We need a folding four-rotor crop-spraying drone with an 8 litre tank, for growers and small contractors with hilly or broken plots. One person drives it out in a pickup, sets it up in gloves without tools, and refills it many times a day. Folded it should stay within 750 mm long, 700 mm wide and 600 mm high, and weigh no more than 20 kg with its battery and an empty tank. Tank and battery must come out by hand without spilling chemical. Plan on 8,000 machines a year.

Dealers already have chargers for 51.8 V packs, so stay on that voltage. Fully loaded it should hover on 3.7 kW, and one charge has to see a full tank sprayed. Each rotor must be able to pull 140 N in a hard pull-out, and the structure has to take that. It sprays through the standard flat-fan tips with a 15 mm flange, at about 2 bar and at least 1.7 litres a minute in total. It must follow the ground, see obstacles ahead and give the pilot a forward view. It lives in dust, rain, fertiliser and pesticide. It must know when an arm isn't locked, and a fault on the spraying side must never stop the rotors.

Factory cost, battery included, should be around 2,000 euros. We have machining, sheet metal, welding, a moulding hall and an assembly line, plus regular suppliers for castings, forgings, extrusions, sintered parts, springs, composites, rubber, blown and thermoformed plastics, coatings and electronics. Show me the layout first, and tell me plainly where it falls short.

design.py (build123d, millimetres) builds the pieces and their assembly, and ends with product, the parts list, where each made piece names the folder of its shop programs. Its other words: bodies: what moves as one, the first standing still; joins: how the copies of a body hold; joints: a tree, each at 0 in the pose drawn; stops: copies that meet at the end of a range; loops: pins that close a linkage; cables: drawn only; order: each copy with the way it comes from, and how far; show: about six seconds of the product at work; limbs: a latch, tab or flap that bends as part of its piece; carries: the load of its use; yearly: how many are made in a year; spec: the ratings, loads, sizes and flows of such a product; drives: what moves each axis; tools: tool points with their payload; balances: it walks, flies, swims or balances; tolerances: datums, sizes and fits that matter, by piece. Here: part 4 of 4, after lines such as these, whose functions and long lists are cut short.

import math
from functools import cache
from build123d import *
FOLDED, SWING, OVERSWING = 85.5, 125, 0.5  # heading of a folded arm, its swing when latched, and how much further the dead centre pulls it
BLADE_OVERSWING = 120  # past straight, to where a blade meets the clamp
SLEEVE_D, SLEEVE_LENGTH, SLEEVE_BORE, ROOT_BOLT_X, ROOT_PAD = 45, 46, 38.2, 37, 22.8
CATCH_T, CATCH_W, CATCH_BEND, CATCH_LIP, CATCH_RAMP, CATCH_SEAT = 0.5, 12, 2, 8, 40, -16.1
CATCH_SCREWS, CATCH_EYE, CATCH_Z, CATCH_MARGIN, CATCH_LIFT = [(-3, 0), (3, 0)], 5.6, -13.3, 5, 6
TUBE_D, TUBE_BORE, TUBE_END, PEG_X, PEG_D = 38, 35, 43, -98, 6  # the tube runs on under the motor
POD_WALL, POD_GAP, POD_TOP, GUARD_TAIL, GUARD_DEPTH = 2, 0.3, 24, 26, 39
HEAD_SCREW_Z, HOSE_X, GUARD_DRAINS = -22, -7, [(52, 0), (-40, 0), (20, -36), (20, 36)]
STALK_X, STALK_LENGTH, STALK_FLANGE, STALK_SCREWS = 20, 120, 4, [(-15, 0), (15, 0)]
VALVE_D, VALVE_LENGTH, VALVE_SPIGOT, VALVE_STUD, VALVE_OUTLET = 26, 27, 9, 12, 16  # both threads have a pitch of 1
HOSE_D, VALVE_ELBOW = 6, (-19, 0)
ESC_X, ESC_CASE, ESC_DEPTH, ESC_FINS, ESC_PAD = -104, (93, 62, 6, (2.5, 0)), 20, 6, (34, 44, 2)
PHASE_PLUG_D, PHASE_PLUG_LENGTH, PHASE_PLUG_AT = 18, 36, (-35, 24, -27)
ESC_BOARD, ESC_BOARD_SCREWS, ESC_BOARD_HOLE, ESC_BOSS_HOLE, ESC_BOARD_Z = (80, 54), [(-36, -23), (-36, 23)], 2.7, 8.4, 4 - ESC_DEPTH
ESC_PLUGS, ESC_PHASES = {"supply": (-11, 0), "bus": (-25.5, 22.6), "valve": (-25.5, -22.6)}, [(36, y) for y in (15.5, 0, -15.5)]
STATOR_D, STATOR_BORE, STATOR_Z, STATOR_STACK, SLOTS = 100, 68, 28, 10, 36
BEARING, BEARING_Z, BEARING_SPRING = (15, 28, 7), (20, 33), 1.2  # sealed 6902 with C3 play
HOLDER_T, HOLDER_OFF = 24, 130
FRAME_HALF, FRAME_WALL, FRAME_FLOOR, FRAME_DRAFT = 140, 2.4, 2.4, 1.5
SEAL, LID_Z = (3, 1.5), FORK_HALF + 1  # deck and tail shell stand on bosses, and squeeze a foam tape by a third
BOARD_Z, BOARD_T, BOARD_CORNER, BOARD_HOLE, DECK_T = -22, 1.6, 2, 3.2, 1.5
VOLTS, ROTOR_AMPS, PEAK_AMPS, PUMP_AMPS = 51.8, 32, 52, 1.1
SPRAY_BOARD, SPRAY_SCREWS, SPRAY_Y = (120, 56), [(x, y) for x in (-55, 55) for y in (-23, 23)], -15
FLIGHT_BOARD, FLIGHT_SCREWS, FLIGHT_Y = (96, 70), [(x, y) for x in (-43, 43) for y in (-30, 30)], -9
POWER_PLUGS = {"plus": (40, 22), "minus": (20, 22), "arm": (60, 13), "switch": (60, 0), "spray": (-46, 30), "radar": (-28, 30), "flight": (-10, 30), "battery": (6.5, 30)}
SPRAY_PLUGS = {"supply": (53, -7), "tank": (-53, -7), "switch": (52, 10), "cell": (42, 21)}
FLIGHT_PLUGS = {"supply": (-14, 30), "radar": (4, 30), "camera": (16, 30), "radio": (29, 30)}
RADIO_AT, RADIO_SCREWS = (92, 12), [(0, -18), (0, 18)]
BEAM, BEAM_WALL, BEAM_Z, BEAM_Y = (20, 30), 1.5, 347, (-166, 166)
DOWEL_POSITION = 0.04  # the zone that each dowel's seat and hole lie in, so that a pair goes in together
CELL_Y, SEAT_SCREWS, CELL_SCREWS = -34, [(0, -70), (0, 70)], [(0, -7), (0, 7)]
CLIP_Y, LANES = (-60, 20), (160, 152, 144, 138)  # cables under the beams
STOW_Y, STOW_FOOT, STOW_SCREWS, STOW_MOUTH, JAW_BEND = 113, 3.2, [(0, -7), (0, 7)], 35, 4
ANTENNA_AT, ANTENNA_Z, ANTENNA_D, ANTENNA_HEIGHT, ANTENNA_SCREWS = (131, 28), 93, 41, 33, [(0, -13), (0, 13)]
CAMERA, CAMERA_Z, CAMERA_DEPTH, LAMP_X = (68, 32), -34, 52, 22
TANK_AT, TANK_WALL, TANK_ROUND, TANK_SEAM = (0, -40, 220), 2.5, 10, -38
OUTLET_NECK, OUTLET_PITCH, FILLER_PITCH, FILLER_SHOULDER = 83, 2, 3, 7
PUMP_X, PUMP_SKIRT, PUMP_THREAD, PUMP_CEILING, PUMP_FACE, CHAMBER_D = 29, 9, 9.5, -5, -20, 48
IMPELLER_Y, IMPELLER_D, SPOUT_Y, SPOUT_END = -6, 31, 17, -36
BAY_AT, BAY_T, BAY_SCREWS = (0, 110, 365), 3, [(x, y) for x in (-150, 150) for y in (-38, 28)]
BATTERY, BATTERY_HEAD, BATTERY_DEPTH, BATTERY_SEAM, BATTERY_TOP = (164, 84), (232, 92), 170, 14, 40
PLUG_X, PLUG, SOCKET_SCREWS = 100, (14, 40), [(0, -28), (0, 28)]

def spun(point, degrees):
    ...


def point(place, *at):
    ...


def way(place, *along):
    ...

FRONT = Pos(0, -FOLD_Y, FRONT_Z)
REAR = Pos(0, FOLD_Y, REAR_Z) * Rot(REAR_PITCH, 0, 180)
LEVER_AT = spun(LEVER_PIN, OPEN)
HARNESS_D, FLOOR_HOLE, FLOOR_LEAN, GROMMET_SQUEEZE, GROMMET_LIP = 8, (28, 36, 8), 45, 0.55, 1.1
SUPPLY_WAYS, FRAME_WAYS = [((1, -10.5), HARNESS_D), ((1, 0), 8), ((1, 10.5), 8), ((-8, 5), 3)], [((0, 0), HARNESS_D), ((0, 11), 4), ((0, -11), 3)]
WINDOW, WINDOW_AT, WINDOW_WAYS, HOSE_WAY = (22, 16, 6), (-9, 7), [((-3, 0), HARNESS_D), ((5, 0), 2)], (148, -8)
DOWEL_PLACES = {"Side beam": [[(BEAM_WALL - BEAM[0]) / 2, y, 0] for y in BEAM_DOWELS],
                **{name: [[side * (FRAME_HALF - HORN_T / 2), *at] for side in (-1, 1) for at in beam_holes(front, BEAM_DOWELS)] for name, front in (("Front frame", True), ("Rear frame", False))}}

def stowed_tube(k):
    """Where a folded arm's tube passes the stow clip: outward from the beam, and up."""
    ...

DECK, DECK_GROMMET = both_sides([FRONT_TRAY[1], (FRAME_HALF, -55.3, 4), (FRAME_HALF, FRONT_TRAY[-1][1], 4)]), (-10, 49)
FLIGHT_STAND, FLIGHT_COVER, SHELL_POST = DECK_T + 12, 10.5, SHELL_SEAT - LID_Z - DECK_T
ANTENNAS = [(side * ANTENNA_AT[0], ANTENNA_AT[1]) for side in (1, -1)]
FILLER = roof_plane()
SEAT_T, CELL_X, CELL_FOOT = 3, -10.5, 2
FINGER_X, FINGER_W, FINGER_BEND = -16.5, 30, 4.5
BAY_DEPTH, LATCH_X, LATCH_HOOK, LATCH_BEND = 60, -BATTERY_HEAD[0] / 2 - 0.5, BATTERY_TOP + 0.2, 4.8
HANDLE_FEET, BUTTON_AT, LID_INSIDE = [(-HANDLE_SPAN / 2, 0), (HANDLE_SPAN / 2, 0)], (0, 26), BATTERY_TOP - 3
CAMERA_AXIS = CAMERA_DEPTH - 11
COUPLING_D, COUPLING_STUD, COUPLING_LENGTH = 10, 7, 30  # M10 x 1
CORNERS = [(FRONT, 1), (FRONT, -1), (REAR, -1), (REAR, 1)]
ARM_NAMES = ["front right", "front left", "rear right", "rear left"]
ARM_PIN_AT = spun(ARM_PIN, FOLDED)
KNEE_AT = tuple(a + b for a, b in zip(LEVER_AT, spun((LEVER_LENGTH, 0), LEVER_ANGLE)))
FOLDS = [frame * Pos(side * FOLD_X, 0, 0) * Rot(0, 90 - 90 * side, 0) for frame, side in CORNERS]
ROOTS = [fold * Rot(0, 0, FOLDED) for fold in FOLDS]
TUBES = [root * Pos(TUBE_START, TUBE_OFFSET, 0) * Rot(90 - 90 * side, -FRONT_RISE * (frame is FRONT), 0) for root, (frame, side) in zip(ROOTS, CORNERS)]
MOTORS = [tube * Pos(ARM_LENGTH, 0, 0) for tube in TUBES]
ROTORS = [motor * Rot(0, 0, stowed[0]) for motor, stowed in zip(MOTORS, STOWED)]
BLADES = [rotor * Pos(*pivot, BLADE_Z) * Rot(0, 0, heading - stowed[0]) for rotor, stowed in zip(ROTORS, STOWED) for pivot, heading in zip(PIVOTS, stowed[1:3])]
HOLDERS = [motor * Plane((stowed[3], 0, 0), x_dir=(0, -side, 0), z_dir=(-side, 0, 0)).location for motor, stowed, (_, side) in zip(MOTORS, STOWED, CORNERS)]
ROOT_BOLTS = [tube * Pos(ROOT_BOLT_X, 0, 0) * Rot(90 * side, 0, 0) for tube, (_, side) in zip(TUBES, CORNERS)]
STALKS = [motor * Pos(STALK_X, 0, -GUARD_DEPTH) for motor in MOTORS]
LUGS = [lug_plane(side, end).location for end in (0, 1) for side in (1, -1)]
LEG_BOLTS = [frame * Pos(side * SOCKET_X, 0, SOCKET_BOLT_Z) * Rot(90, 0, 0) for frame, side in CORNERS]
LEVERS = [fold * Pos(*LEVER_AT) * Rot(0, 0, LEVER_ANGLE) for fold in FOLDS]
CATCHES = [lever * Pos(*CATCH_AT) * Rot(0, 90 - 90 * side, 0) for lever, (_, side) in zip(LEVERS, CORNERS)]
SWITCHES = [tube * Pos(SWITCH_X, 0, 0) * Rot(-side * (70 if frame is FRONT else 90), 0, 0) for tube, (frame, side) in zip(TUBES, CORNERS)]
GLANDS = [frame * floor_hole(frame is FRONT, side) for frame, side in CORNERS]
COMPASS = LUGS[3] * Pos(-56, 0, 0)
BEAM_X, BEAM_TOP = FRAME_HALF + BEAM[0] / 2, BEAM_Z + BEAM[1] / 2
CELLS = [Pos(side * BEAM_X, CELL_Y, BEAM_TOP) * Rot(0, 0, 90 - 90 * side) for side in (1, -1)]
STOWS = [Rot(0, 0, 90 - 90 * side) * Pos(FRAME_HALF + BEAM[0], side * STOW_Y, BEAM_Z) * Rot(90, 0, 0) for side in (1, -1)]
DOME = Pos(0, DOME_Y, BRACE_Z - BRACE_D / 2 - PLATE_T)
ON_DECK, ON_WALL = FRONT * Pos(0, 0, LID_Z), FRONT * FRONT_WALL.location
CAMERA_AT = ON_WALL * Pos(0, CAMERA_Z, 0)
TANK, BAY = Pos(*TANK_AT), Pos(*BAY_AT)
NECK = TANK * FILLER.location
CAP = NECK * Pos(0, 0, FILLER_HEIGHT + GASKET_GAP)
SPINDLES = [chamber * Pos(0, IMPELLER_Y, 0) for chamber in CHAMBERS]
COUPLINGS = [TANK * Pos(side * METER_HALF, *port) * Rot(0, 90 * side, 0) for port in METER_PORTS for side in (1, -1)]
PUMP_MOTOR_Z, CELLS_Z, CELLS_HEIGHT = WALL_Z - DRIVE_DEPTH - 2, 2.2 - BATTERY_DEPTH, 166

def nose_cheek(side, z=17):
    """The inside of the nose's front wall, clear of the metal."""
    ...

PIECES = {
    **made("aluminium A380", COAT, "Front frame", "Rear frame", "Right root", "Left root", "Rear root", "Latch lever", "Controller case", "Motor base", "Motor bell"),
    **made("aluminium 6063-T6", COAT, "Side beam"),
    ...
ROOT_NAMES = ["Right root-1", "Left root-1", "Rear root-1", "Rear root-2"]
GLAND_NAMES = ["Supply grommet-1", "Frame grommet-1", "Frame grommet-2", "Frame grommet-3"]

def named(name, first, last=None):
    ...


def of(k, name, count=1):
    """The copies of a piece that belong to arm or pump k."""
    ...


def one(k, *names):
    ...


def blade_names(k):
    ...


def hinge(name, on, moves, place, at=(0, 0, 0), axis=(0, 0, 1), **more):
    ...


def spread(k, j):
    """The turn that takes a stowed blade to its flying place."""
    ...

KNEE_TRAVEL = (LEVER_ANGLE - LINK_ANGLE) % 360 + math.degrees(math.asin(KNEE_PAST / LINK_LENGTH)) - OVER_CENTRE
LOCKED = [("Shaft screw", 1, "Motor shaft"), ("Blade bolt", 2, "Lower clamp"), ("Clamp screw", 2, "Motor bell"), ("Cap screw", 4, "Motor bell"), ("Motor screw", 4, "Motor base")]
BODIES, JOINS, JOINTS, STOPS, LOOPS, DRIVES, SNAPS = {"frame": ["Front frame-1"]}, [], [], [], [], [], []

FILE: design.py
for k, arm in enumerate(ARM_NAMES):
    frame_name, root = "Front frame-1" if k < 2 else "Rear frame-1", ROOT_NAMES[k]
    BODIES[f"{arm} arm"] = [root, *one(k, "Arm tube", "Root bolt", "Root nut", "Motor mount", "Motor guard", "Controller case", "Thermal pad", "Controller board", "Nozzle stalk", "Nozzle valve",
                                       "Nozzle tip", "Nozzle cap", "Motor base", "Motor grommet", "Stator", "Potting", "Phase plug", "Arm switch", "Bearing spring"), *of(k, "Pod screw", 6), *of(k, "Controller board screw", 2),
                            *of(k, "Controller screw", 4), *of(k, "Stalk screw", 2), *of(k, "Motor sleeve", 4), *of(k, "Motor washer", 4), *of(k, "Motor screw", 4), *of(k, "Bearing outer ring", 2)]
    BODIES[f"{arm} lever"] = one(k, "Latch lever", "Safety catch", "Lever magnet") + of(k, "Catch screw", 2)
    BODIES[f"{arm} link"] = of(k, "Latch link", 2) + of(k, "Link pin", 2) + of(k, "Pin clip", 2)
    BODIES[f"{arm} hub"] = [*one(k, "Motor bell", "Motor shaft", "Bearing spacer", "Shaft washer", "Shaft screw", "Magnet ring", "Motor cap", "Lower clamp", "Upper clamp", "Cross pin"),
                            *of(k, "Bearing inner ring", 2), *of(k, "Cap screw", 4), *of(k, "Clamp screw", 2), *of(k, "Blade bush", 2), *of(k, "Wave washer", 2), *of(k, "Blade washer", 4), *of(k, "Blade bolt", 2)]
    BODIES[f"{arm} holder"] = one(k, "Blade holder")
    JOINS += [[root, *one(k, "Arm tube"), "glue"], [*one(k, "Motor mount", "Arm tube"), "clamp"], [*one(k, "Motor guard", "Arm tube"), "clamp"], [*one(k, "Stator", "Motor base"), "glue"],
              [*one(k, "Magnet ring", "Motor bell"), "glue"], [*one(k, "Motor shaft", "Motor bell"), "press"], [*one(k, "Cross pin", "Motor shaft"), "press"],
              *[[*one(k, "Thermal pad", face), "glue"] for face in ("Controller case", "Controller board")], [f"Foot-{k + 1}", "Right hoop-1" if k < 2 else "Left hoop-1", "press"],
              [of(k, "Bearing outer ring", 2)[0], *one(k, "Motor base"), "press"], *[[ring, *one(k, "Motor shaft"), "press"] for ring in of(k, "Bearing inner ring", 2)],
              *[[f"Fold bush-{k + n}", frame_name, "press"] for n in (1, 5)], *[[grommet, frame_name, "press"] for grommet in (GLAND_NAMES[k], *one(k, "Harness grommet", "Hose grommet"))], [*one(k, "Motor grommet", "Motor base"), "press"],
              [*one(k, "Fold buffer"), frame_name, "glue"], [*one(k, "Phase plug", "Motor guard"), "glue"], [*one(k, "Cable clip"), f"Side beam-{k // 2 + 1}", "glue"],
              [*one(k, "Potting", "Controller case"), "glue"], [*one(k, "Arm switch", "Arm tube"), "glue"], [*one(k, "Lever magnet", "Latch lever"), "glue"],
              *[[sleeve, *one(k, "Motor mount"), "press"] for sleeve in of(k, "Motor sleeve", 4)], *[[dowel, ("Front frame-1", "Rear frame-1")[k % 2], "press"] for dowel in of(k, "Beam dowel", 2)]]
    # Locking compound. The lower bearings' outer rings and every screw in tapped metal have it; only the motors' screws are listed
    JOINS += [[screw, *one(k, host), "glue"] for name, count, host in LOCKED for screw in of(k, name, count)]
    jaws = {f"{arm} {jaw} jaw": up for jaw, up in (("upper", 1), ("lower", -1))}  # the tube itself pushes them aside
    x, y = stowed_tube(k)
    SNAPS += [{"name": name, "of": f"Stow clip-{k % 2 + 1}", "box": [[x - 25, y + 15 * up - 12, -10], [x + 25, y + 15 * up + 12, 10]], "at": point(STOWS[k % 2], x - 21, y + 3 * up),
               "axis": way(STOWS[k % 2], 0, 0, up), "range": [0, JAW_BEND]} for name, up in jaws.items()]
    SNAPS.append({"name": f"{arm} catch", "of": f"Safety catch-{k + 1}", "box": [[-CATCH_W, CATCH_SEAT - 2, CATCH_Z - CATCH_LIP], [CATCH_W, CATCH_MARGIN + CATCH_LIP, -CATCH_MARGIN]],
                  "at": point(CATCHES[k], 0, CATCH_SEAT, -CATCH_MARGIN), "axis": way(CATCHES[k], -1, 0, 0), "range": [0, CATCH_LIFT]})  # the pin itself rides up its lip
    cleared = {snap["name"]: snap["range"][1] for snap in SNAPS if snap["of"] in (f"Stow clip-{k % 2 + 1}", f"Safety catch-{k + 1}", f"Safety catch-{k - 1}")}
    cleared |= {f"{ARM_NAMES[k - 2]} fold": SWING} if k > 1 else {}
    opened = {**cleared, f"{arm} fold": SWING}
    JOINTS += [hinge(f"{arm} fold", "frame", f"{arm} arm", FOLDS[k], axis=(0, 0, -1), range=[0, SWING + OVERSWING], holds_by=[f"Stow clip-{k % 2 + 1}", *one(k, "Arm tube")], after=cleared),
               hinge(f"{arm} latch", "frame", f"{arm} lever", FOLDS[k], LEVER_AT),
               hinge(f"{arm} knee", f"{arm} lever", f"{arm} link", FOLDS[k], KNEE_AT, range=[0, KNEE_TRAVEL], after=cleared),
               hinge(f"{arm} rotor", f"{arm} arm", f"{arm} hub", MOTORS[k], (0, 0, BEARING_Z[1]), (0, 0, -CORNERS[k][1]), after={**opened, **{f"{arm} pivot {j + 1}": spread(k, j) for j in (0, 1)}}),
               {"name": f"{arm} holder off", "type": "turn-slide", "on": f"{arm} arm", "moves": f"{arm} holder", "at": HOLDERS[k].position, "axis": way(HOLDERS[k], 1, 0, 0),
                "range": {"slide": [0, HOLDER_OFF], "turn": [0, 180]}, "after": {f"{arm} holder off.slide": HOLDER_OFF}, "loose": True}]
    for j, name in enumerate(blade_names(k)):
        BODIES[f"{arm} blade {j + 1}"] = [name]
        JOINTS.append(hinge(f"{arm} pivot {j + 1}", f"{arm} hub", f"{arm} blade {j + 1}", BLADES[2 * k + j], range=sorted([0, spread(k, j) + math.copysign(BLADE_OVERSWING, spread(k, j))]),
                            after=opened, holds_by=[of(k, "Blade washer", 4)[2 * j + 1], name]))
    LOOPS.append({"between": [f"{arm} link", f"{arm} arm"], "at": point(FOLDS[k], *ARM_PIN_AT), "axis": way(FOLDS[k], 0, 0, 1)})
    STOPS += [{"joint": f"{arm} fold", "at": end, "between": [root, stop]} for end, stop in ((0, frame_name), (SWING + OVERSWING, f"Fold buffer-{k + 1}"))]
    STOPS.append({"joint": f"{arm} knee", "at": KNEE_TRAVEL, "between": [*one(k, "Latch lever"), root]})
    # 0.114 N m an ampere: 32 A steady, 52 A peak; 84 rpm/V at 51.8 V
    DRIVES.append({"joint": f"{arm} rotor", "by": one(k, "Stator", "Magnet ring"), "rated": 3.6, "peak": 5.9, "speed": 26000})

BODIES["tank"] = ["Tank-1", "Outlet collar-1", "Filler neck-1", "Filler strainer-1", "Pump body-1", "Outlet gasket-1", "Outlet strainer-1", "Flow meter-1", *named("Pump screw", 8), *named("Pump motor screw", 4),
                  *named("Meter screw", 2), *named("Hose coupling", 4), *named("Thrust washer", 4), *[name for k in (0, 1) for name in one(k, "Pump wall", "Pump seal", "Spout seal", "Pump spindle", "Pump housing", "Pump motor")]]
BODIES["cap"] = ["Filler cap-1", "Cap gasket-1", "Air valve-1"]
BODIES["battery"] = ["Battery case-1", "Cell stack-1", "Battery manager-1", "Battery plug-1", "Battery lid-1", "Battery handle-1", "Power button-1", "Button nut-1", "Cell cushion-1",
                     *named("Battery screw", 4), *named("Handle screw", 2)]
BODIES["camera"] = ["Camera head-1"]
JOINTS += [{"name": "tank lift", "type": "slide", "on": "frame", "moves": "tank", "at": TANK_AT, "axis": [0, 0, 1], "range": [0, 360], "comes_out": True, "holds_by": "hand",
            "after": {"tank finger 1": FINGER_BEND, "tank finger 2": FINGER_BEND}},  # once the hose couplings and the lead are parted at the flow meter; the beads themselves push the fingers aside
           {"name": "filler cap", "type": "screw", "on": "tank", "moves": "cap", "at": CAP.position, "axis": FILLER.z_dir, "pitch": FILLER_PITCH, "range": [0, 1800], "comes_out": True,
            "after": {"front right catch": CATCH_LIFT, "front right fold": SWING}},
           {"name": "battery lift", "type": "slide", "on": "frame", "moves": "battery", "at": BAY_AT, "axis": [0, 0, 1], "range": [0, 240], "comes_out": True, "holds_by": "hand", "after": {"battery latch": LATCH_BEND}},
           hinge("camera tilt", "frame", "camera", CAMERA_AT, (0, 0, CAMERA_AXIS), (1, 0, 0), range=[0, 90])]
STOPS += [{"joint": "tank lift", "at": 0, "between": ["Tank-1", "Load cell-1"]}, {"joint": "battery lift", "at": 0, "between": ["Battery case-1", "Battery bay-1"]}]
DRIVES.append({"joint": "camera tilt", "by": ["Camera yoke-1", "Camera head-1"], "rated": 0.015, "peak": 0.03, "speed": 120})
for k, pump in enumerate(["right pump", "left pump"]):
    BODIES[f"{pump} runner"] = one(k, "Pump motor shaft", "Drive magnet", "Impeller", "Impeller magnet", "Impeller bush")  # shaft and impeller only turn in step through the wall
    JOINS += [[*one(k, "Drive magnet", "Pump motor shaft"), "press"], [*one(k, "Impeller", "Impeller magnet"), "overmould"], [*one(k, "Impeller magnet", "Drive magnet"), "magnet"],
              [*one(k, "Pump wall", "Pump spindle"), "overmould"], [*one(k, "Impeller bush", "Impeller"), "press"], [*one(k, "Vent filter", "Vent grille"), "glue"],
              *[[nut, *one(k, "Side beam"), "press"] for nut in of(k, "Beam nut", 4)]]
    JOINTS.append(hinge(pump, "tank", f"{pump} runner", SPINDLES[k], (0, 0, PUMP_MOTOR_Z)))
    DRIVES.append({"joint": pump, "by": one(k, "Pump motor", "Pump motor shaft"), "rated": 0.029, "peak": 0.06, "speed": 78000})
JOINS += [["Filler neck-1", "Tank-1", "weld"], ["Outlet collar-1", "Tank-1", "weld"],  # spin welds; the welder stops the collar with its ear to the rear
          ["Filler strainer-1", "Filler neck-1", "rests"], ["Outlet strainer-1", "Outlet gasket-1", "press"], *[[seal, "Filler cap-1", "press"] for seal in ("Cap gasket-1", "Air valve-1")],
          ["Nose bezel-1", "Nose shell-1", "glue"], *[[vent, "Nose shell-1", "snap"] for vent in named("Vent grille", 2)], *[[antenna, "Nose shell-1", "glue"] for antenna in named("Antenna", 2) + named("Link antenna", 2)],
          *[[unit, "Camera housing-1", "glue"] for unit in ["Camera yoke-1", *named("Lamp", 2)]], ["Deck grommet-1", "Deck-1", "press"], ["Compass-1", "Left hoop-1", "glue"],
          ["Deck seal-1", "Front frame-1", "glue"], ["Tail seal-1", "Rear frame-1", "glue"],
          ["Cell cushion-1", "Battery lid-1", "glue"], ["Battery manager-1", "Cell cushion-1", "glue"], ["Battery plug-1", "Battery case-1", "glue"]]


# Cables and hoses
def cable(d, finish, *runs):
    """Each run is a body, a place, and points measured from that place."""
    spots = [(body, point(place, *at)) for body, place, *points in runs for at in points]
    steps = [(b - a) / (b - a).length ** 2 for (_, a), (_, b) in zip(spots, spots[1:])]
    return {"d": d, "finish": finish, "through": [[body, at, (a + b).normalized()] for (body, at), a, b in zip(spots, steps[:1] + steps, steps + steps[-1:])]}


def gland(k, n, outward=True):
    """Straight through way n of the grommet in a frame's floor."""
    at, _ = (FRAME_WAYS if k else SUPPLY_WAYS)[n]
    return "frame", GLANDS[k] * Pos(*at, FRAME_FLOOR / 2) * Rot(0, -FLOOR_LEAN, 0), *[(0, 0, z) for z in (8, 3, -3, -8)[::1 if outward else -1]]


def under_beam(side, lane):
    return "frame", Location(), *[(side * LANES[lane], y, BEAM_Z - BEAM[1] / 2 - 6) for y in (CLIP_Y[0] - 14, CLIP_Y[0] + 6, CLIP_Y[1] - 6, CLIP_Y[1] + 14)]


def round_pin(k, z):
    """Past the fold bolt, on a radius of 24 with the arm folded or open."""
    side = CORNERS[k][1]
    return [("frame", FOLDS[k], (-17, -14.3, side * z), (-14, -14.5, side * z)), (f"{ARM_NAMES[k]} arm", ROOTS[k], (14, -14.5, side * z), (17, -14.3, side * z))]


def coiled(k, z):
    """Harness and hose wind loosely round each other in the tube; the turns widen to take the 27 mm that the opening fold sets free."""
    return f"{ARM_NAMES[k]} arm", TUBES[k], (ROOT_BOLT_X, 0, z), *[(75 + 32 * n, *spun((0, z), 90 * n)) for n in range(7)]


LEAD, RED, HOSE = "black rubber", "#b3261e rubber", "#2b2d31 rubber"
PLUG_TOP = BOARD_Z + BOARD_T + 3


def power_plug(name, side=1, end=1):
    return side * POWER_PLUGS[name][0], end * POWER_PLUGS[name][1], PLUG_TOP


def spray_plug(name, side=1):
    return side * SPRAY_PLUGS[name][0], SPRAY_Y + SPRAY_PLUGS[name][1], PLUG_TOP


def flight_plug(name, aside=0):
    return FLIGHT_PLUGS[name][0] + aside, FLIGHT_Y + FLIGHT_PLUGS[name][1], LID_Z + FLIGHT_STAND + BOARD_T + 3


def controller_plug(at):
    return ESC_X + at[0], at[1], ESC_BOARD_Z + BOARD_T + 2 - GUARD_TAIL


CABLES = []
for k, arm in enumerate(ARM_NAMES):
    (frame, side), hand, body = CORNERS[k], (1, -1)[k % 2], f"{arm} arm"
    if k < 2:
        supply = [("frame", FRONT, power_plug("arm", side, -1), (side * 90, -12, 2))]
        feed = [("frame", Location(), (hand * 108, -40, 188), (hand * 146, -100, 232), (hand * 153, -158, 290))]
    else:
        supply = [("frame", FRONT, power_plug("arm", hand), (hand * 84, 22 - 5 * hand, -14)), gland(k - 2, 0), ("frame", FRONT, (hand * 138, 50, -47), (hand * 157, 82, -43)), under_beam(hand, 0),
                  ("frame", REAR, (side * 146, 115, -18), (side * 104, 66, -47), (side * 98, 32, -46)), gland(k, 0, False), ("frame", REAR, (side * 102, -12, -8), (side * 116, -14, 4))]
        feed = [("frame", Location(), (hand * 108, 12, 186), (hand * 142, 110, 214), (hand * 150, 168, 250))]
    valve = STALKS[k] * Pos(0, 0, -STALK_LENGTH)
    CABLES += [cable(HARNESS_D, LEAD, *supply, ("frame", frame, (side * 132, -12, 7), (side * 145, -12, 7)), *round_pin(k, 7), coiled(k, 7),
                     (body, MOTORS[k], (-150, 0, 0), (-123, 0, -10), (-115, 0, -28), controller_plug(ESC_PLUGS["supply"]))),
               cable(2, LEAD, (body, MOTORS[k], controller_plug(ESC_PLUGS["supply"]), (-118, 7, -34), (-125, 17, -33), controller_plug(ESC_PLUGS["bus"]))),  # the harness's bus pair, out of its sheath
               cable(HOSE_D, HOSE, ("tank", COUPLINGS[k], *[(0, 0, COUPLING_LENGTH + z) for z in (-10, 0, 10)]), *feed,
                     ("frame", frame, *[(side * x, y, z) for x, y, z in ((147, 34.5, -33), (147, 34.5, -28), (HOSE_WAY[0], 29, -14), (HOSE_WAY[0], 17, HOSE_WAY[1]), (HOSE_WAY[0], 11, HOSE_WAY[1]), (155, -7, HOSE_WAY[1]))]), *round_pin(k, HOSE_WAY[1]), coiled(k, -7),
                     (body, MOTORS[k], (-135, 0, 10), (-90, 0, 9), (-34, 0, 8), (-13, 0, -1), (HOSE_X + 1, 0, -19), (HOSE_X - 1, 0, -44)), (body, valve, (*VALVE_ELBOW, 50), (*VALVE_ELBOW, 16), (*VALVE_ELBOW, 1))),
               cable(2, LEAD, (body, MOTORS[k], controller_plug(ESC_PLUGS["valve"]), (-120, -10, -31), (-80, -8, -29), (-62, -8, -23), (-40, -8, -23), (-14, -4, -27), (HOSE_X, -4, -39), (HOSE_X, -4, -60)),
                     (body, valve, (-22, -5, 40), (-23, -7, 0), (-23, -3, -13), (-VALVE_D / 2 - 5, 0, -18))),
               cable(2, LEAD, ("frame", frame, (power_plug if k < 2 else spray_plug)("switch", side), (side * 84, 0, 4), *[(side * x, -4, 7) for x in (120, 132, 145)]), *round_pin(k, -1),
                     (body, TUBES[k], (ROOT_BOLT_X, -7 * side, 4.5)), (body, SWITCHES[k], (-3, 0, -10), (3, 0, 4 - TUBE_BORE / 2)))]
    for n, at, (dy, dz) in zip((1, 0, -1), ESC_PHASES, ((4, -1), (0, 3), (-4, -1))):
        x, y, z = Vector(PHASE_PLUG_AT) + (0, dy, dz)
        CABLES += [cable(3.5, LEAD, (body, MOTORS[k], controller_plug(at), (-60, 3 + 4 * n, -26), (-48, y - 15, -20), (x, y, z))),
                   cable(3.5, LEAD, (body, MOTORS[k], (x + PHASE_PLUG_LENGTH, y, z), (10 + 4 * n, y, -14), (4 * n + 2, 25, 12), (4 * n, 25, 28), (4 * n, 30, 37)))]
CABLES += [
    *[cable(d, finish, ("frame", FRONT, power_plug(name), *inside), gland(0, n), ("frame", FRONT, (140 - 8 * n, 47 + 7 * n, -46), (158 - 7 * n, 80 + 3 * n, -42)), under_beam(1, n),
            ("frame", BAY, (LANES[n] - 9, y / 2 - 52, -42), (PLUG_X + 16, y - 18, -42), (PLUG_X, y, -24)))
      for n, d, finish, name, y, *inside in ((1, 8, RED, "plus", 13, (70, 22, -8)), (2, 8, LEAD, "minus", 0, (44, 36, -4), (76, 36, -8)), (3, 3, LEAD, "battery", -13, (36, 44, -12), (72, 42, -18)))],
    cable(4, LEAD, ("frame", FRONT, power_plug("spray"), (-74, 35, -10)), gland(1, 2), ("frame", FRONT, (-130, 60, -43), (-147, 88, -40)), under_beam(-1, 2),
          ("frame", REAR, (132, 115, -2), (96, 62, -32), (87, 28, -41)), gland(3, 1, False), ("frame", REAR, (76, -16, -10), spray_plug("supply"))),
    cable(4, LEAD, ("frame", REAR, spray_plug("tank"), (-84, -30, -14), (-107, -18, -17)), gland(2, 1), ("frame", REAR, (-111, 22, -60)), ("frame", Location(), (104, 130, 205), (60, 46, 182)),
          ("tank", TANK, (12, 60, -40), (8, SPOUT_Y + 24.5, -40))),
    *[cable(2.5, LEAD, ("tank", TANK, (side * 4, SPOUT_Y - 7.5, -42), (side * 7, 0, -43), (side * (PUMP_X - 14), IMPELLER_Y, -44))) for side in (1, -1)],
    *[cable(3, LEAD, ("frame", Location(), (side * (BEAM_X + CELL_X), CELL_Y + 50, 368.5), (side * 138, 42, 367), (side * 134, 56, 358), (side * 124, 92, 350)),
            ("frame", REAR, (-side * 112, 68, 6), (-side * 100 + 11, 48, -28), (-side * 98 + 11, 26, -37)), gland(k, 2, False), ("frame", REAR, (-side * 90 + 11, -17, -16), (-side * 66, -22, -6), spray_plug("cell", -side))) for k, side in ((2, 1), (3, -1))],
    cable(3, LEAD, ("frame", FRONT, power_plug("radar"), (-56, 24, -4), (-86, 15, -7)), gland(1, 1), ("frame", FRONT, (-125, 27, -56), (-128, 8, -84)),
          ("frame", Location(), (-138, -222, 235), (-142, -240, 192), (-112, -206, 174), (-50, -112, 176), (-12, -72, 176)), ("frame", DOME, (-1, -4, 14), (0, -2, 0))),
    cable(3, LEAD, ("frame", DOME, (0, -2, 0), (-3, 2, 8), (-14, 11, 15)), ("frame", Location(), (-58, 0, 158), (-160, 200, 150)), ("frame", COMPASS, (30, 4, 24), (15, 0, 13))),  # looped through the radar's plug
    cable(4, LEAD, ("frame", FRONT, power_plug("flight"), (*DECK_GROMMET, 8), (*DECK_GROMMET, 28), (*DECK_GROMMET, 36), (-12, 40, 49), flight_plug("supply"))),
    cable(3, LEAD, ("frame", FRONT, flight_plug("radio"), (38, 35, 50), (58, 34, 43), (RADIO_AT[0] - 20, 26, 39))),
    cable(2.5, LEAD, ("frame", FRONT, (*ANTENNAS[0], ANTENNA_Z - 5), (130, 28, 60), (124, 26, 43), (RADIO_AT[0] + 20, 22, 39))),
    cable(2.5, LEAD, ("frame", FRONT, (*ANTENNAS[1], ANTENNA_Z - 5), (-128, 32, 62), (-100, 54, 50), (0, 60, 50), (80, 54, 42), (RADIO_AT[0], RADIO_AT[1] + 23, 39))),
    *[cable(1.5, LEAD, ("frame", nose_cheek(side), (0, 0, 1), (0, 0, 8)), ("frame", FRONT, (side * 70, -84, 36), *across, (RADIO_AT[0] + 8 * side, -30, 39), (RADIO_AT[0] + 8 * side, RADIO_AT[1] - 23, 39)))
      for side, *across in ((1,), (-1, (-50, -60, 37), (60, -58, 37)))],
    cable(3, LEAD, ("frame", FRONT, (4, -81, 60), (4, -50, 61), (4, 12, 66), flight_plug("radar"))),
    *[cable(2, LEAD, ("frame", CAMERA_AT, (x, 0, z), (x / 2 + n, 2, 7), (n, 13, 3), (n, 24 - n, 3)), ("frame", FRONT, (44 + n, -84, 2 - n), (50 + n, -84, 30), (38 + n, -62, 58), (20 + n, 12, 64), flight_plug("camera", n)))
      for x, z, n in ((-LAMP_X, CAMERA_DEPTH - 12, -3), (0, CAMERA_AXIS - 26, 0), (LAMP_X, CAMERA_DEPTH - 12, 3))],
    *[cable(8, finish, ("battery", BAY, (65, y, 8), (PLUG_X - PLUG[0] / 2, y, 8))) for finish, y in ((RED, 10), (LEAD, -10))],
    cable(3, LEAD, ("battery", BAY, (65, 0, 8), (PLUG_X - PLUG[0] / 2, 0, 6.5))),  # data
    *[cable(d, finish, ("battery", BAY, (x, 32, CELLS_Z + CELLS_HEIGHT), (x, 25, 4), (x, 17, 7))) for d, finish, x in ((8, RED, -50), (8, LEAD, 50), (5, LEAD, 25))],  # both poles, and the 15 cell taps with the thermistor
    cable(1.5, LEAD, ("battery", BAY, (*BUTTON_AT, BATTERY_TOP - 14), (0, 22, 18), (0, 12, 12)))]


# Order of assembly
def put(names, place=Location(), along=(0, 0, 1), travel=60, **more):
    return {"put": [names] if isinstance(names, str) else names, "from": way(place, *along), "travel": travel, **more}


def group(name, first, *steps):
    return {"group": name, "steps": [{"put": [first] if isinstance(first, str) else first}, *steps]}


UP, DOWN = (0, 0, 1), (0, 0, -1)

def arm_steps(k):
    arm, motor, (frame, side) = ARM_NAMES[k], MOTORS[k], CORNERS[k]
    outer, inner, links, clips = of(k, "Bearing outer ring", 2), of(k, "Bearing inner ring", 2), of(k, "Latch link", 2), of(k, "Pin clip", 2)
    return [
        group(f"{arm} bell", one(k, "Motor bell"), put(one(k, "Motor shaft"), motor, DOWN), put(one(k, "Magnet ring"), motor, DOWN), put(one(k, "Motor cap"), motor), put(of(k, "Cap screw", 4), motor),
              put(one(k, "Lower clamp"), motor), put(of(k, "Clamp screw", 2), motor)),
        group(f"{arm} mount", one(k, "Motor mount"), put(of(k, "Motor sleeve", 4), motor)),
        group(f"{arm} motor", one(k, "Motor base"), put([outer[0], inner[0]], motor, DOWN), put(one(k, "Bearing spacer", "Bearing spring"), motor), put([outer[1], inner[1]], motor),
              put(one(k, "Motor grommet"), motor), put(one(k, "Stator"), motor), put(f"@{arm} bell", motor), put(one(k, "Shaft washer"), motor, DOWN), put(one(k, "Shaft screw"), motor, DOWN),
              put(f"@{arm} mount", motor, DOWN), put(of(k, "Motor washer", 4), motor, DOWN), put(of(k, "Motor screw", 4), motor, DOWN)),
        group(f"{arm} guard", one(k, "Controller case"), put(one(k, "Thermal pad"), motor), put(one(k, "Controller board"), motor), put(of(k, "Controller board screw", 2), motor),
              {"put": one(k, "Potting"), "in_place": "poured"}, put(one(k, "Motor guard"), motor), put(of(k, "Controller screw", 4), motor), put(one(k, "Phase plug"), motor), put(one(k, "Nozzle stalk"), motor, DOWN),
              put(of(k, "Stalk screw", 2), motor, DOWN), *[put(name, motor, DOWN) for name in one(k, "Nozzle valve", "Nozzle tip", "Nozzle cap")]),
        group(f"{arm} tube", one(k, "Arm tube"), put(one(k, "Arm switch"), motor, (-1, 0, 0), 70)),
        group(f"{arm} boom", ROOT_NAMES[k], put(f"@{arm} tube", motor, (1, 0, 0)), put(one(k, "Root bolt"), ROOT_BOLTS[k]), put(one(k, "Root nut"), ROOT_BOLTS[k], DOWN),
              put(f"@{arm} motor", motor), put(f"@{arm} guard", motor, DOWN), put(of(k, "Pod screw", 6)[:4], motor), put(of(k, "Pod screw", 6)[4:], motor, DOWN), put(of(k, "Blade bush", 2), motor),
              put(of(k, "Wave washer", 2), motor), put(of(k, "Blade washer", 4)[::2], motor), *[put(name, motor) for name in blade_names(k)[::-1]], put(of(k, "Blade washer", 4)[1::2], motor), put(one(k, "Upper clamp"), motor),
              put(one(k, "Cross pin"), ROTORS[k], (0, side, 0)), put(of(k, "Blade bolt", 2), motor), put(one(k, "Blade holder"), HOLDERS[k], (1, 0, 0), HOLDER_OFF)),
        put(one(k, "Fold buffer"), frame, (side, 0, 0)), put(f"@{arm} boom", frame, (side, 0, 0), 200), put(one(k, "Fold bolt"), frame, UP, 75),
        {"put": one(k, "Fold nut"), "path": [way(frame, 0, 0, -8.3), way(frame, 30 * side, 0, 0)]},
        group(f"{arm} handle", one(k, "Latch lever"), put(one(k, "Lever magnet"), LEVERS[k], (0, 1, 0)), put(one(k, "Safety catch"), LEVERS[k], (0, -1, 0)), put(of(k, "Catch screw", 2), LEVERS[k], (0, -1, 0))),
        put(f"@{arm} handle", frame, (side, 0, 0)), put(one(k, "Lever pin"), frame, UP, 70), put(f"Pin clip-{k + 9}", frame, (-1, 0, 0), 12),
        put(links[0], FOLDS[k], (1, 0, 0), 30), put(links[1], FOLDS[k], (1, 0, 0), 30), put(of(k, "Link pin", 2), frame, UP, 35), put(clips, frame, (-1, 0, 0), 8)]


def brace_steps(end, name, inward):
    lugs = (2 * end, 2 * end + 1)
    fitted = [step for k in lugs for step in (put(one(k, "Brace lug"), LUGS[k], DOWN), put(one(k, "Brace bolt"), LUGS[k], (0, -1, 0)), put(one(k, "Brace nut"), LUGS[k], (0, 1, 0)))]
    return [group(f"brace {end + 1}", name, *fitted), {"put": [f"@brace {end + 1}"], "path": [[0, 12 * inward, -6], [0, 0, -60]]}, *[put(of(k, "Lug screw", 2), LUGS[k], DOWN) for k in lugs]]


def corner_steps(k):
    frame, side = CORNERS[k]
    return [put(f"Fold bush-{k + 1}", frame), put(f"Fold bush-{k + 5}", frame, DOWN), put(of(k % 2 * 2 + k // 2, "Beam dowel", 2), frame, (side, 0, 0)),
            put(one(k, "Hose grommet"), frame, (0, 1, 0), 15)]


def grommet_steps(k):
    """The arms' leads are drawn through the bare holes and plugged in while the frames are open; then the split grommets close round them."""
    frame, side = CORNERS[k]
    return [put(GLAND_NAMES[k], frame), put(one(k, "Harness grommet"), frame, (-side, 0, 0), 15)]


def pump_steps(k):
    return [group(f"pump drive {k + 1}", one(k, "Pump motor", "Pump motor shaft"), put(one(k, "Pump housing")), put(of(k, "Pump motor screw", 2)), put(one(k, "Drive magnet")),
                  group(f"pump wall {k + 1}", one(k, "Pump spindle"), put(one(k, "Pump wall"), along=DOWN)), put(f"@pump wall {k + 1}"), put(one(k, "Pump seal", "Thrust washer")),
                  group(f"impeller {k + 1}", one(k, "Impeller magnet"), put(one(k, "Impeller")), put(one(k, "Impeller bush"))), put(f"@impeller {k + 1}"), put(one(k + 2, "Thrust washer"))),
            put(f"@pump drive {k + 1}", along=DOWN), put(of(k, "Pump screw", 4), along=DOWN)]


ORDER = [
    {"put": ["Front frame-1"]}, *corner_steps(0), *corner_steps(1),
    *[step for n, hoop in enumerate(["Right hoop-1", "Left hoop-1"]) for step in (group(f"skid {n + 1}", hoop, {"put": of(n, "Foot", 2), "along": hoop}), put(f"@skid {n + 1}", along=DOWN))],
    group("rear frame", "Rear frame-1", *corner_steps(2), *corner_steps(3)), put("@rear frame", REAR),
    *[step for n, side in enumerate((1, -1)) for step in (group(f"beam {n + 1}", one(n, "Side beam"), put(of(n, "Beam nut", 4), along=(side, 0, 0))), put(f"@beam {n + 1}", along=(side, 0, 0)),
                                                         put(of(n, "Beam bolt", 4), along=(-side, 0, 0), travel=15), put(one(n, "Stow clip"), along=(side, 0, 0)), put(of(n + 4, "Beam screw", 2), along=(side, 0, 0)))],
    *[step for k in range(4) for step in (put(one(k, "Leg bolt"), LEG_BOLTS[k]), put(one(k, "Leg nut"), LEG_BOLTS[k], DOWN, 20))],
    *brace_steps(0, "Front brace-1", 1), *brace_steps(1, "Rear brace-1", -1), put("Compass-1", COMPASS),
    group("radar", "Round radar-1", put("Radar plate-1"), put(named("Dome screw", 2))), put("@radar", along=DOWN), put(named("Plate bolt", 4)), put(named("Plate nut", 4), along=DOWN),
    group("bay", "Battery bay-1", put("Battery socket-1", along=DOWN), put(named("Socket screw", 2), along=DOWN)), put("@bay", travel=100), put(named("Tank seat", 2)), put(named("Load cell", 2)), put(named("Beam screw", 8) + named("Cell screw", 4)),
    put(named("Cable clip", 4), along=DOWN), put("Power board-1"), put(named("Board screw", 4)), put("Spray board-1", REAR), put(named("Board screw", 5, 8), REAR),
    group("camera block", "Camera housing-1", put(["Camera yoke-1", "Camera head-1"], ON_WALL, DOWN), put(named("Lamp", 2), ON_WALL, DOWN)), put("@camera block", ON_WALL),
    put("Flat radar-1", ON_WALL), put(named("Sensor screw", 4), ON_WALL), put("Chin cover-1", along=DOWN, travel=25), put(named("Shell screw", 3, 4), along=DOWN),
    *[step for k in (2, 3, 0, 1) for step in arm_steps(k)], *[step for k in range(4) for step in grommet_steps(k)],
    put("Tail seal-1", REAR), put("Tail shell-1", REAR), put(named("Shell screw", 5, 12), REAR), put("Deck seal-1"),
    group("deck", "Deck-1", put("Deck grommet-1"), put(named("Gel mount", 4) + named("Shell standoff", 2)), put(named("Mount screw", 4) + named("Deck screw", 11, 12), along=DOWN), put("Radio-1"),
          put(named("Radio screw", 2), along=DOWN), put("Flight board-1"), put("Flight cover-1"), put(named("Flight screw", 4))), put("@deck"), put(named("Deck screw", 10)),
    *[group(f"vent {k + 1}", one(k, "Vent grille"), put(one(k, "Vent filter"), along=DOWN)) for k in (0, 1)],
    group("nose", "Nose shell-1", put("Nose bezel-1", along=(0, -1, 0)), put("@vent 1"), put("@vent 2"), put(named("Antenna", 2)), put(named("Antenna cap", 2)), put(named("Antenna screw", 4), along=DOWN),
          *[put(one(n, "Link antenna"), nose_cheek(side), travel=20) for n, side in enumerate((1, -1))]),
    put("@nose", travel=130), put(named("Shell screw", 2)),
    group("meter", "Flow meter-1", put(named("Spout seal", 2)), *[put(one(k, "Hose coupling"), place) for k, place in enumerate(COUPLINGS)]),
    group("pumps", "Pump body-1", *pump_steps(0), *pump_steps(1), put("@meter", along=DOWN), put(named("Meter screw", 2), along=DOWN), put("Outlet gasket-1"), put("Outlet strainer-1")),
    group("filler cap", "Filler cap-1", put("Cap gasket-1", CAP, DOWN), put("Air valve-1", CAP)),
    group("tank", "Tank-1", put("Filler neck-1", NECK), put("Outlet collar-1", along=DOWN), put("@pumps", along=DOWN), put("Filler strainer-1", NECK, UP, 80), put("@filler cap", NECK)), put("@tank", travel=360),
    group("battery lid", "Battery lid-1", put("Battery handle-1"), put(named("Handle screw", 2), along=DOWN), put("Power button-1"),
          *[put(name, along=DOWN) for name in ("Button nut-1", "Cell cushion-1", "Battery manager-1")]),
    group("battery", "Battery case-1", put("Cell stack-1", travel=190), put("Battery plug-1"), put("@battery lid"), put(named("Battery screw", 4))), put("@battery", travel=240)]

product = {
    "name": "Folding four-rotor crop-spraying drone",
    "yearly": 8000,
    "pieces": PIECES,
    "bodies": BODIES,
    "tolerances": {name: {"features": [{"at": at, "position": DOWEL_POSITION} for at in places]} for name, places in DOWEL_PLACES.items()},
    "joins": JOINS,
    "joints": JOINTS,
    "stops": STOPS,
    "loops": LOOPS,
    "limbs": [{"name": "battery latch", "of": "Battery bay-1", "box": [[LATCH_X - 6, -17, 1], [LATCH_X + 5, 17, LATCH_HOOK + 16]], "at": point(BAY, LATCH_X - 2, 0, 1), "axis": [0, -1, 0], "range": [0, LATCH_BEND]},
              *[{"name": f"tank finger {k + 1}", "of": f"Tank seat-{k + 1}", "box": [[FINGER_X - 4, -FINGER_W, -32], [FINGER_X + 4, FINGER_W, -0.5]], "at": point(cell, FINGER_X + 1, 0, -0.5),
                 "axis": way(cell, 0, -1, 0), "range": [0, FINGER_BEND]} for k, cell in enumerate(CELLS)], *SNAPS],
    "drives": DRIVES,
    "tools": [{"on": "Tank-1", "at": point(TANK, 0, 6, 120), "payload_kg": 8}],
    "balances": True,
    # 51.8 V, 130 A steady and 211 A peak, all rated 250 A: cells, manager (fuse, and the switch that the power button works; it cuts all drives), plug, socket, two 16 mm2 leads, power board.
    #   The manager reads and balances the cells through a 15-tap lead with the thermistor's pair, and reports on the payload bus through plug, socket and a data lead.
    #   Rotor motors: a sheathed harness (2 x 4 mm2, and a CAN bus of the motors' own) from an XT60 on the power board through each fold to its potted controller, 32 A, 52 A peak;
    #     three 2.5 mm2 leads through the phase plug to the stator. No brakes or encoders: the controller measures the phases' currents and voltages. It makes its own 12 V, and fuses the nozzle valve.
    #   Pump motors: 1.1 A each on a spent battery, behind a fuse of their own on the power board and one each on the spray board, through the tank lead and the flow meter's plug.
    #     Their feed and their return have two 2 A contacts each in every JST PH plug on the way.
    # 12 V flight, 1 A: its own fuse and converter on the power board; only the flight board and the radio (two satellite and two link antennas).
    # 12 V payload, 4 A: its own fuse and converter on the power board. Round radar, compass and front arm switches on the power board; flow meter (fused), load cells and rear arm switches on the
    #   spray board; flat radar, lamps and the camera with its tilt servo through the flight board.
    #   All four arm switches have JST XH plugs, and the three-way bus leads JST PH: neither mates with the other's socket.
    # 3.3 V, 0.1 A: a regulator on each board that has a processor.
    "cables": CABLES,
    "order": ORDER,
    "show": [{"move": {snap["name"]: snap["range"][1] for snap in SNAPS}, "seconds": 0.1}, {"move": {f"{arm} knee": KNEE_TRAVEL for arm in ARM_NAMES}, "seconds": 1.5},
             {"move": {snap["name"]: 0 for snap in SNAPS}, "seconds": 0.1},
             *[{"move": {f"{arm} holder off.{move}": to for arm in ARM_NAMES}, "seconds": 0.3} for move, to in (("slide", HOLDER_OFF), ("turn", 180), ("slide", 0))],
             {"move": {f"{arm} pivot {j + 1}": spread(k, j) for k, arm in enumerate(ARM_NAMES) for j in (0, 1)}, "seconds": 1},
             {"move": {**{f"{arm} rotor": 1080 for arm in ARM_NAMES}, "right pump": 1440, "left pump": 1440, "camera tilt": 60}, "light": True, "seconds": 3, "steady": True}],
    "carries": [{"on": ["Tank-1"], "newtons": 80}],
    "spec": {"grams": 16800,
             "size": [600, 680, None], "volts": VOLTS, "watts": 3700,
             "loads": [{"on": "Motor base-1", "newtons": 140, "way": way(MOTORS[0], 0, 0, 1), "at": point(MOTORS[0], 0, 0, STATOR_Z)}],  # a rotor's peak thrust
             "flows": [{"of": "water", "bar": 2, "in": point(TANK, 0, 0, 40), "out": point(coupling, 0, 0, COUPLING_LENGTH - 1), "bore": 3} for coupling in COUPLINGS[:2]]},
}
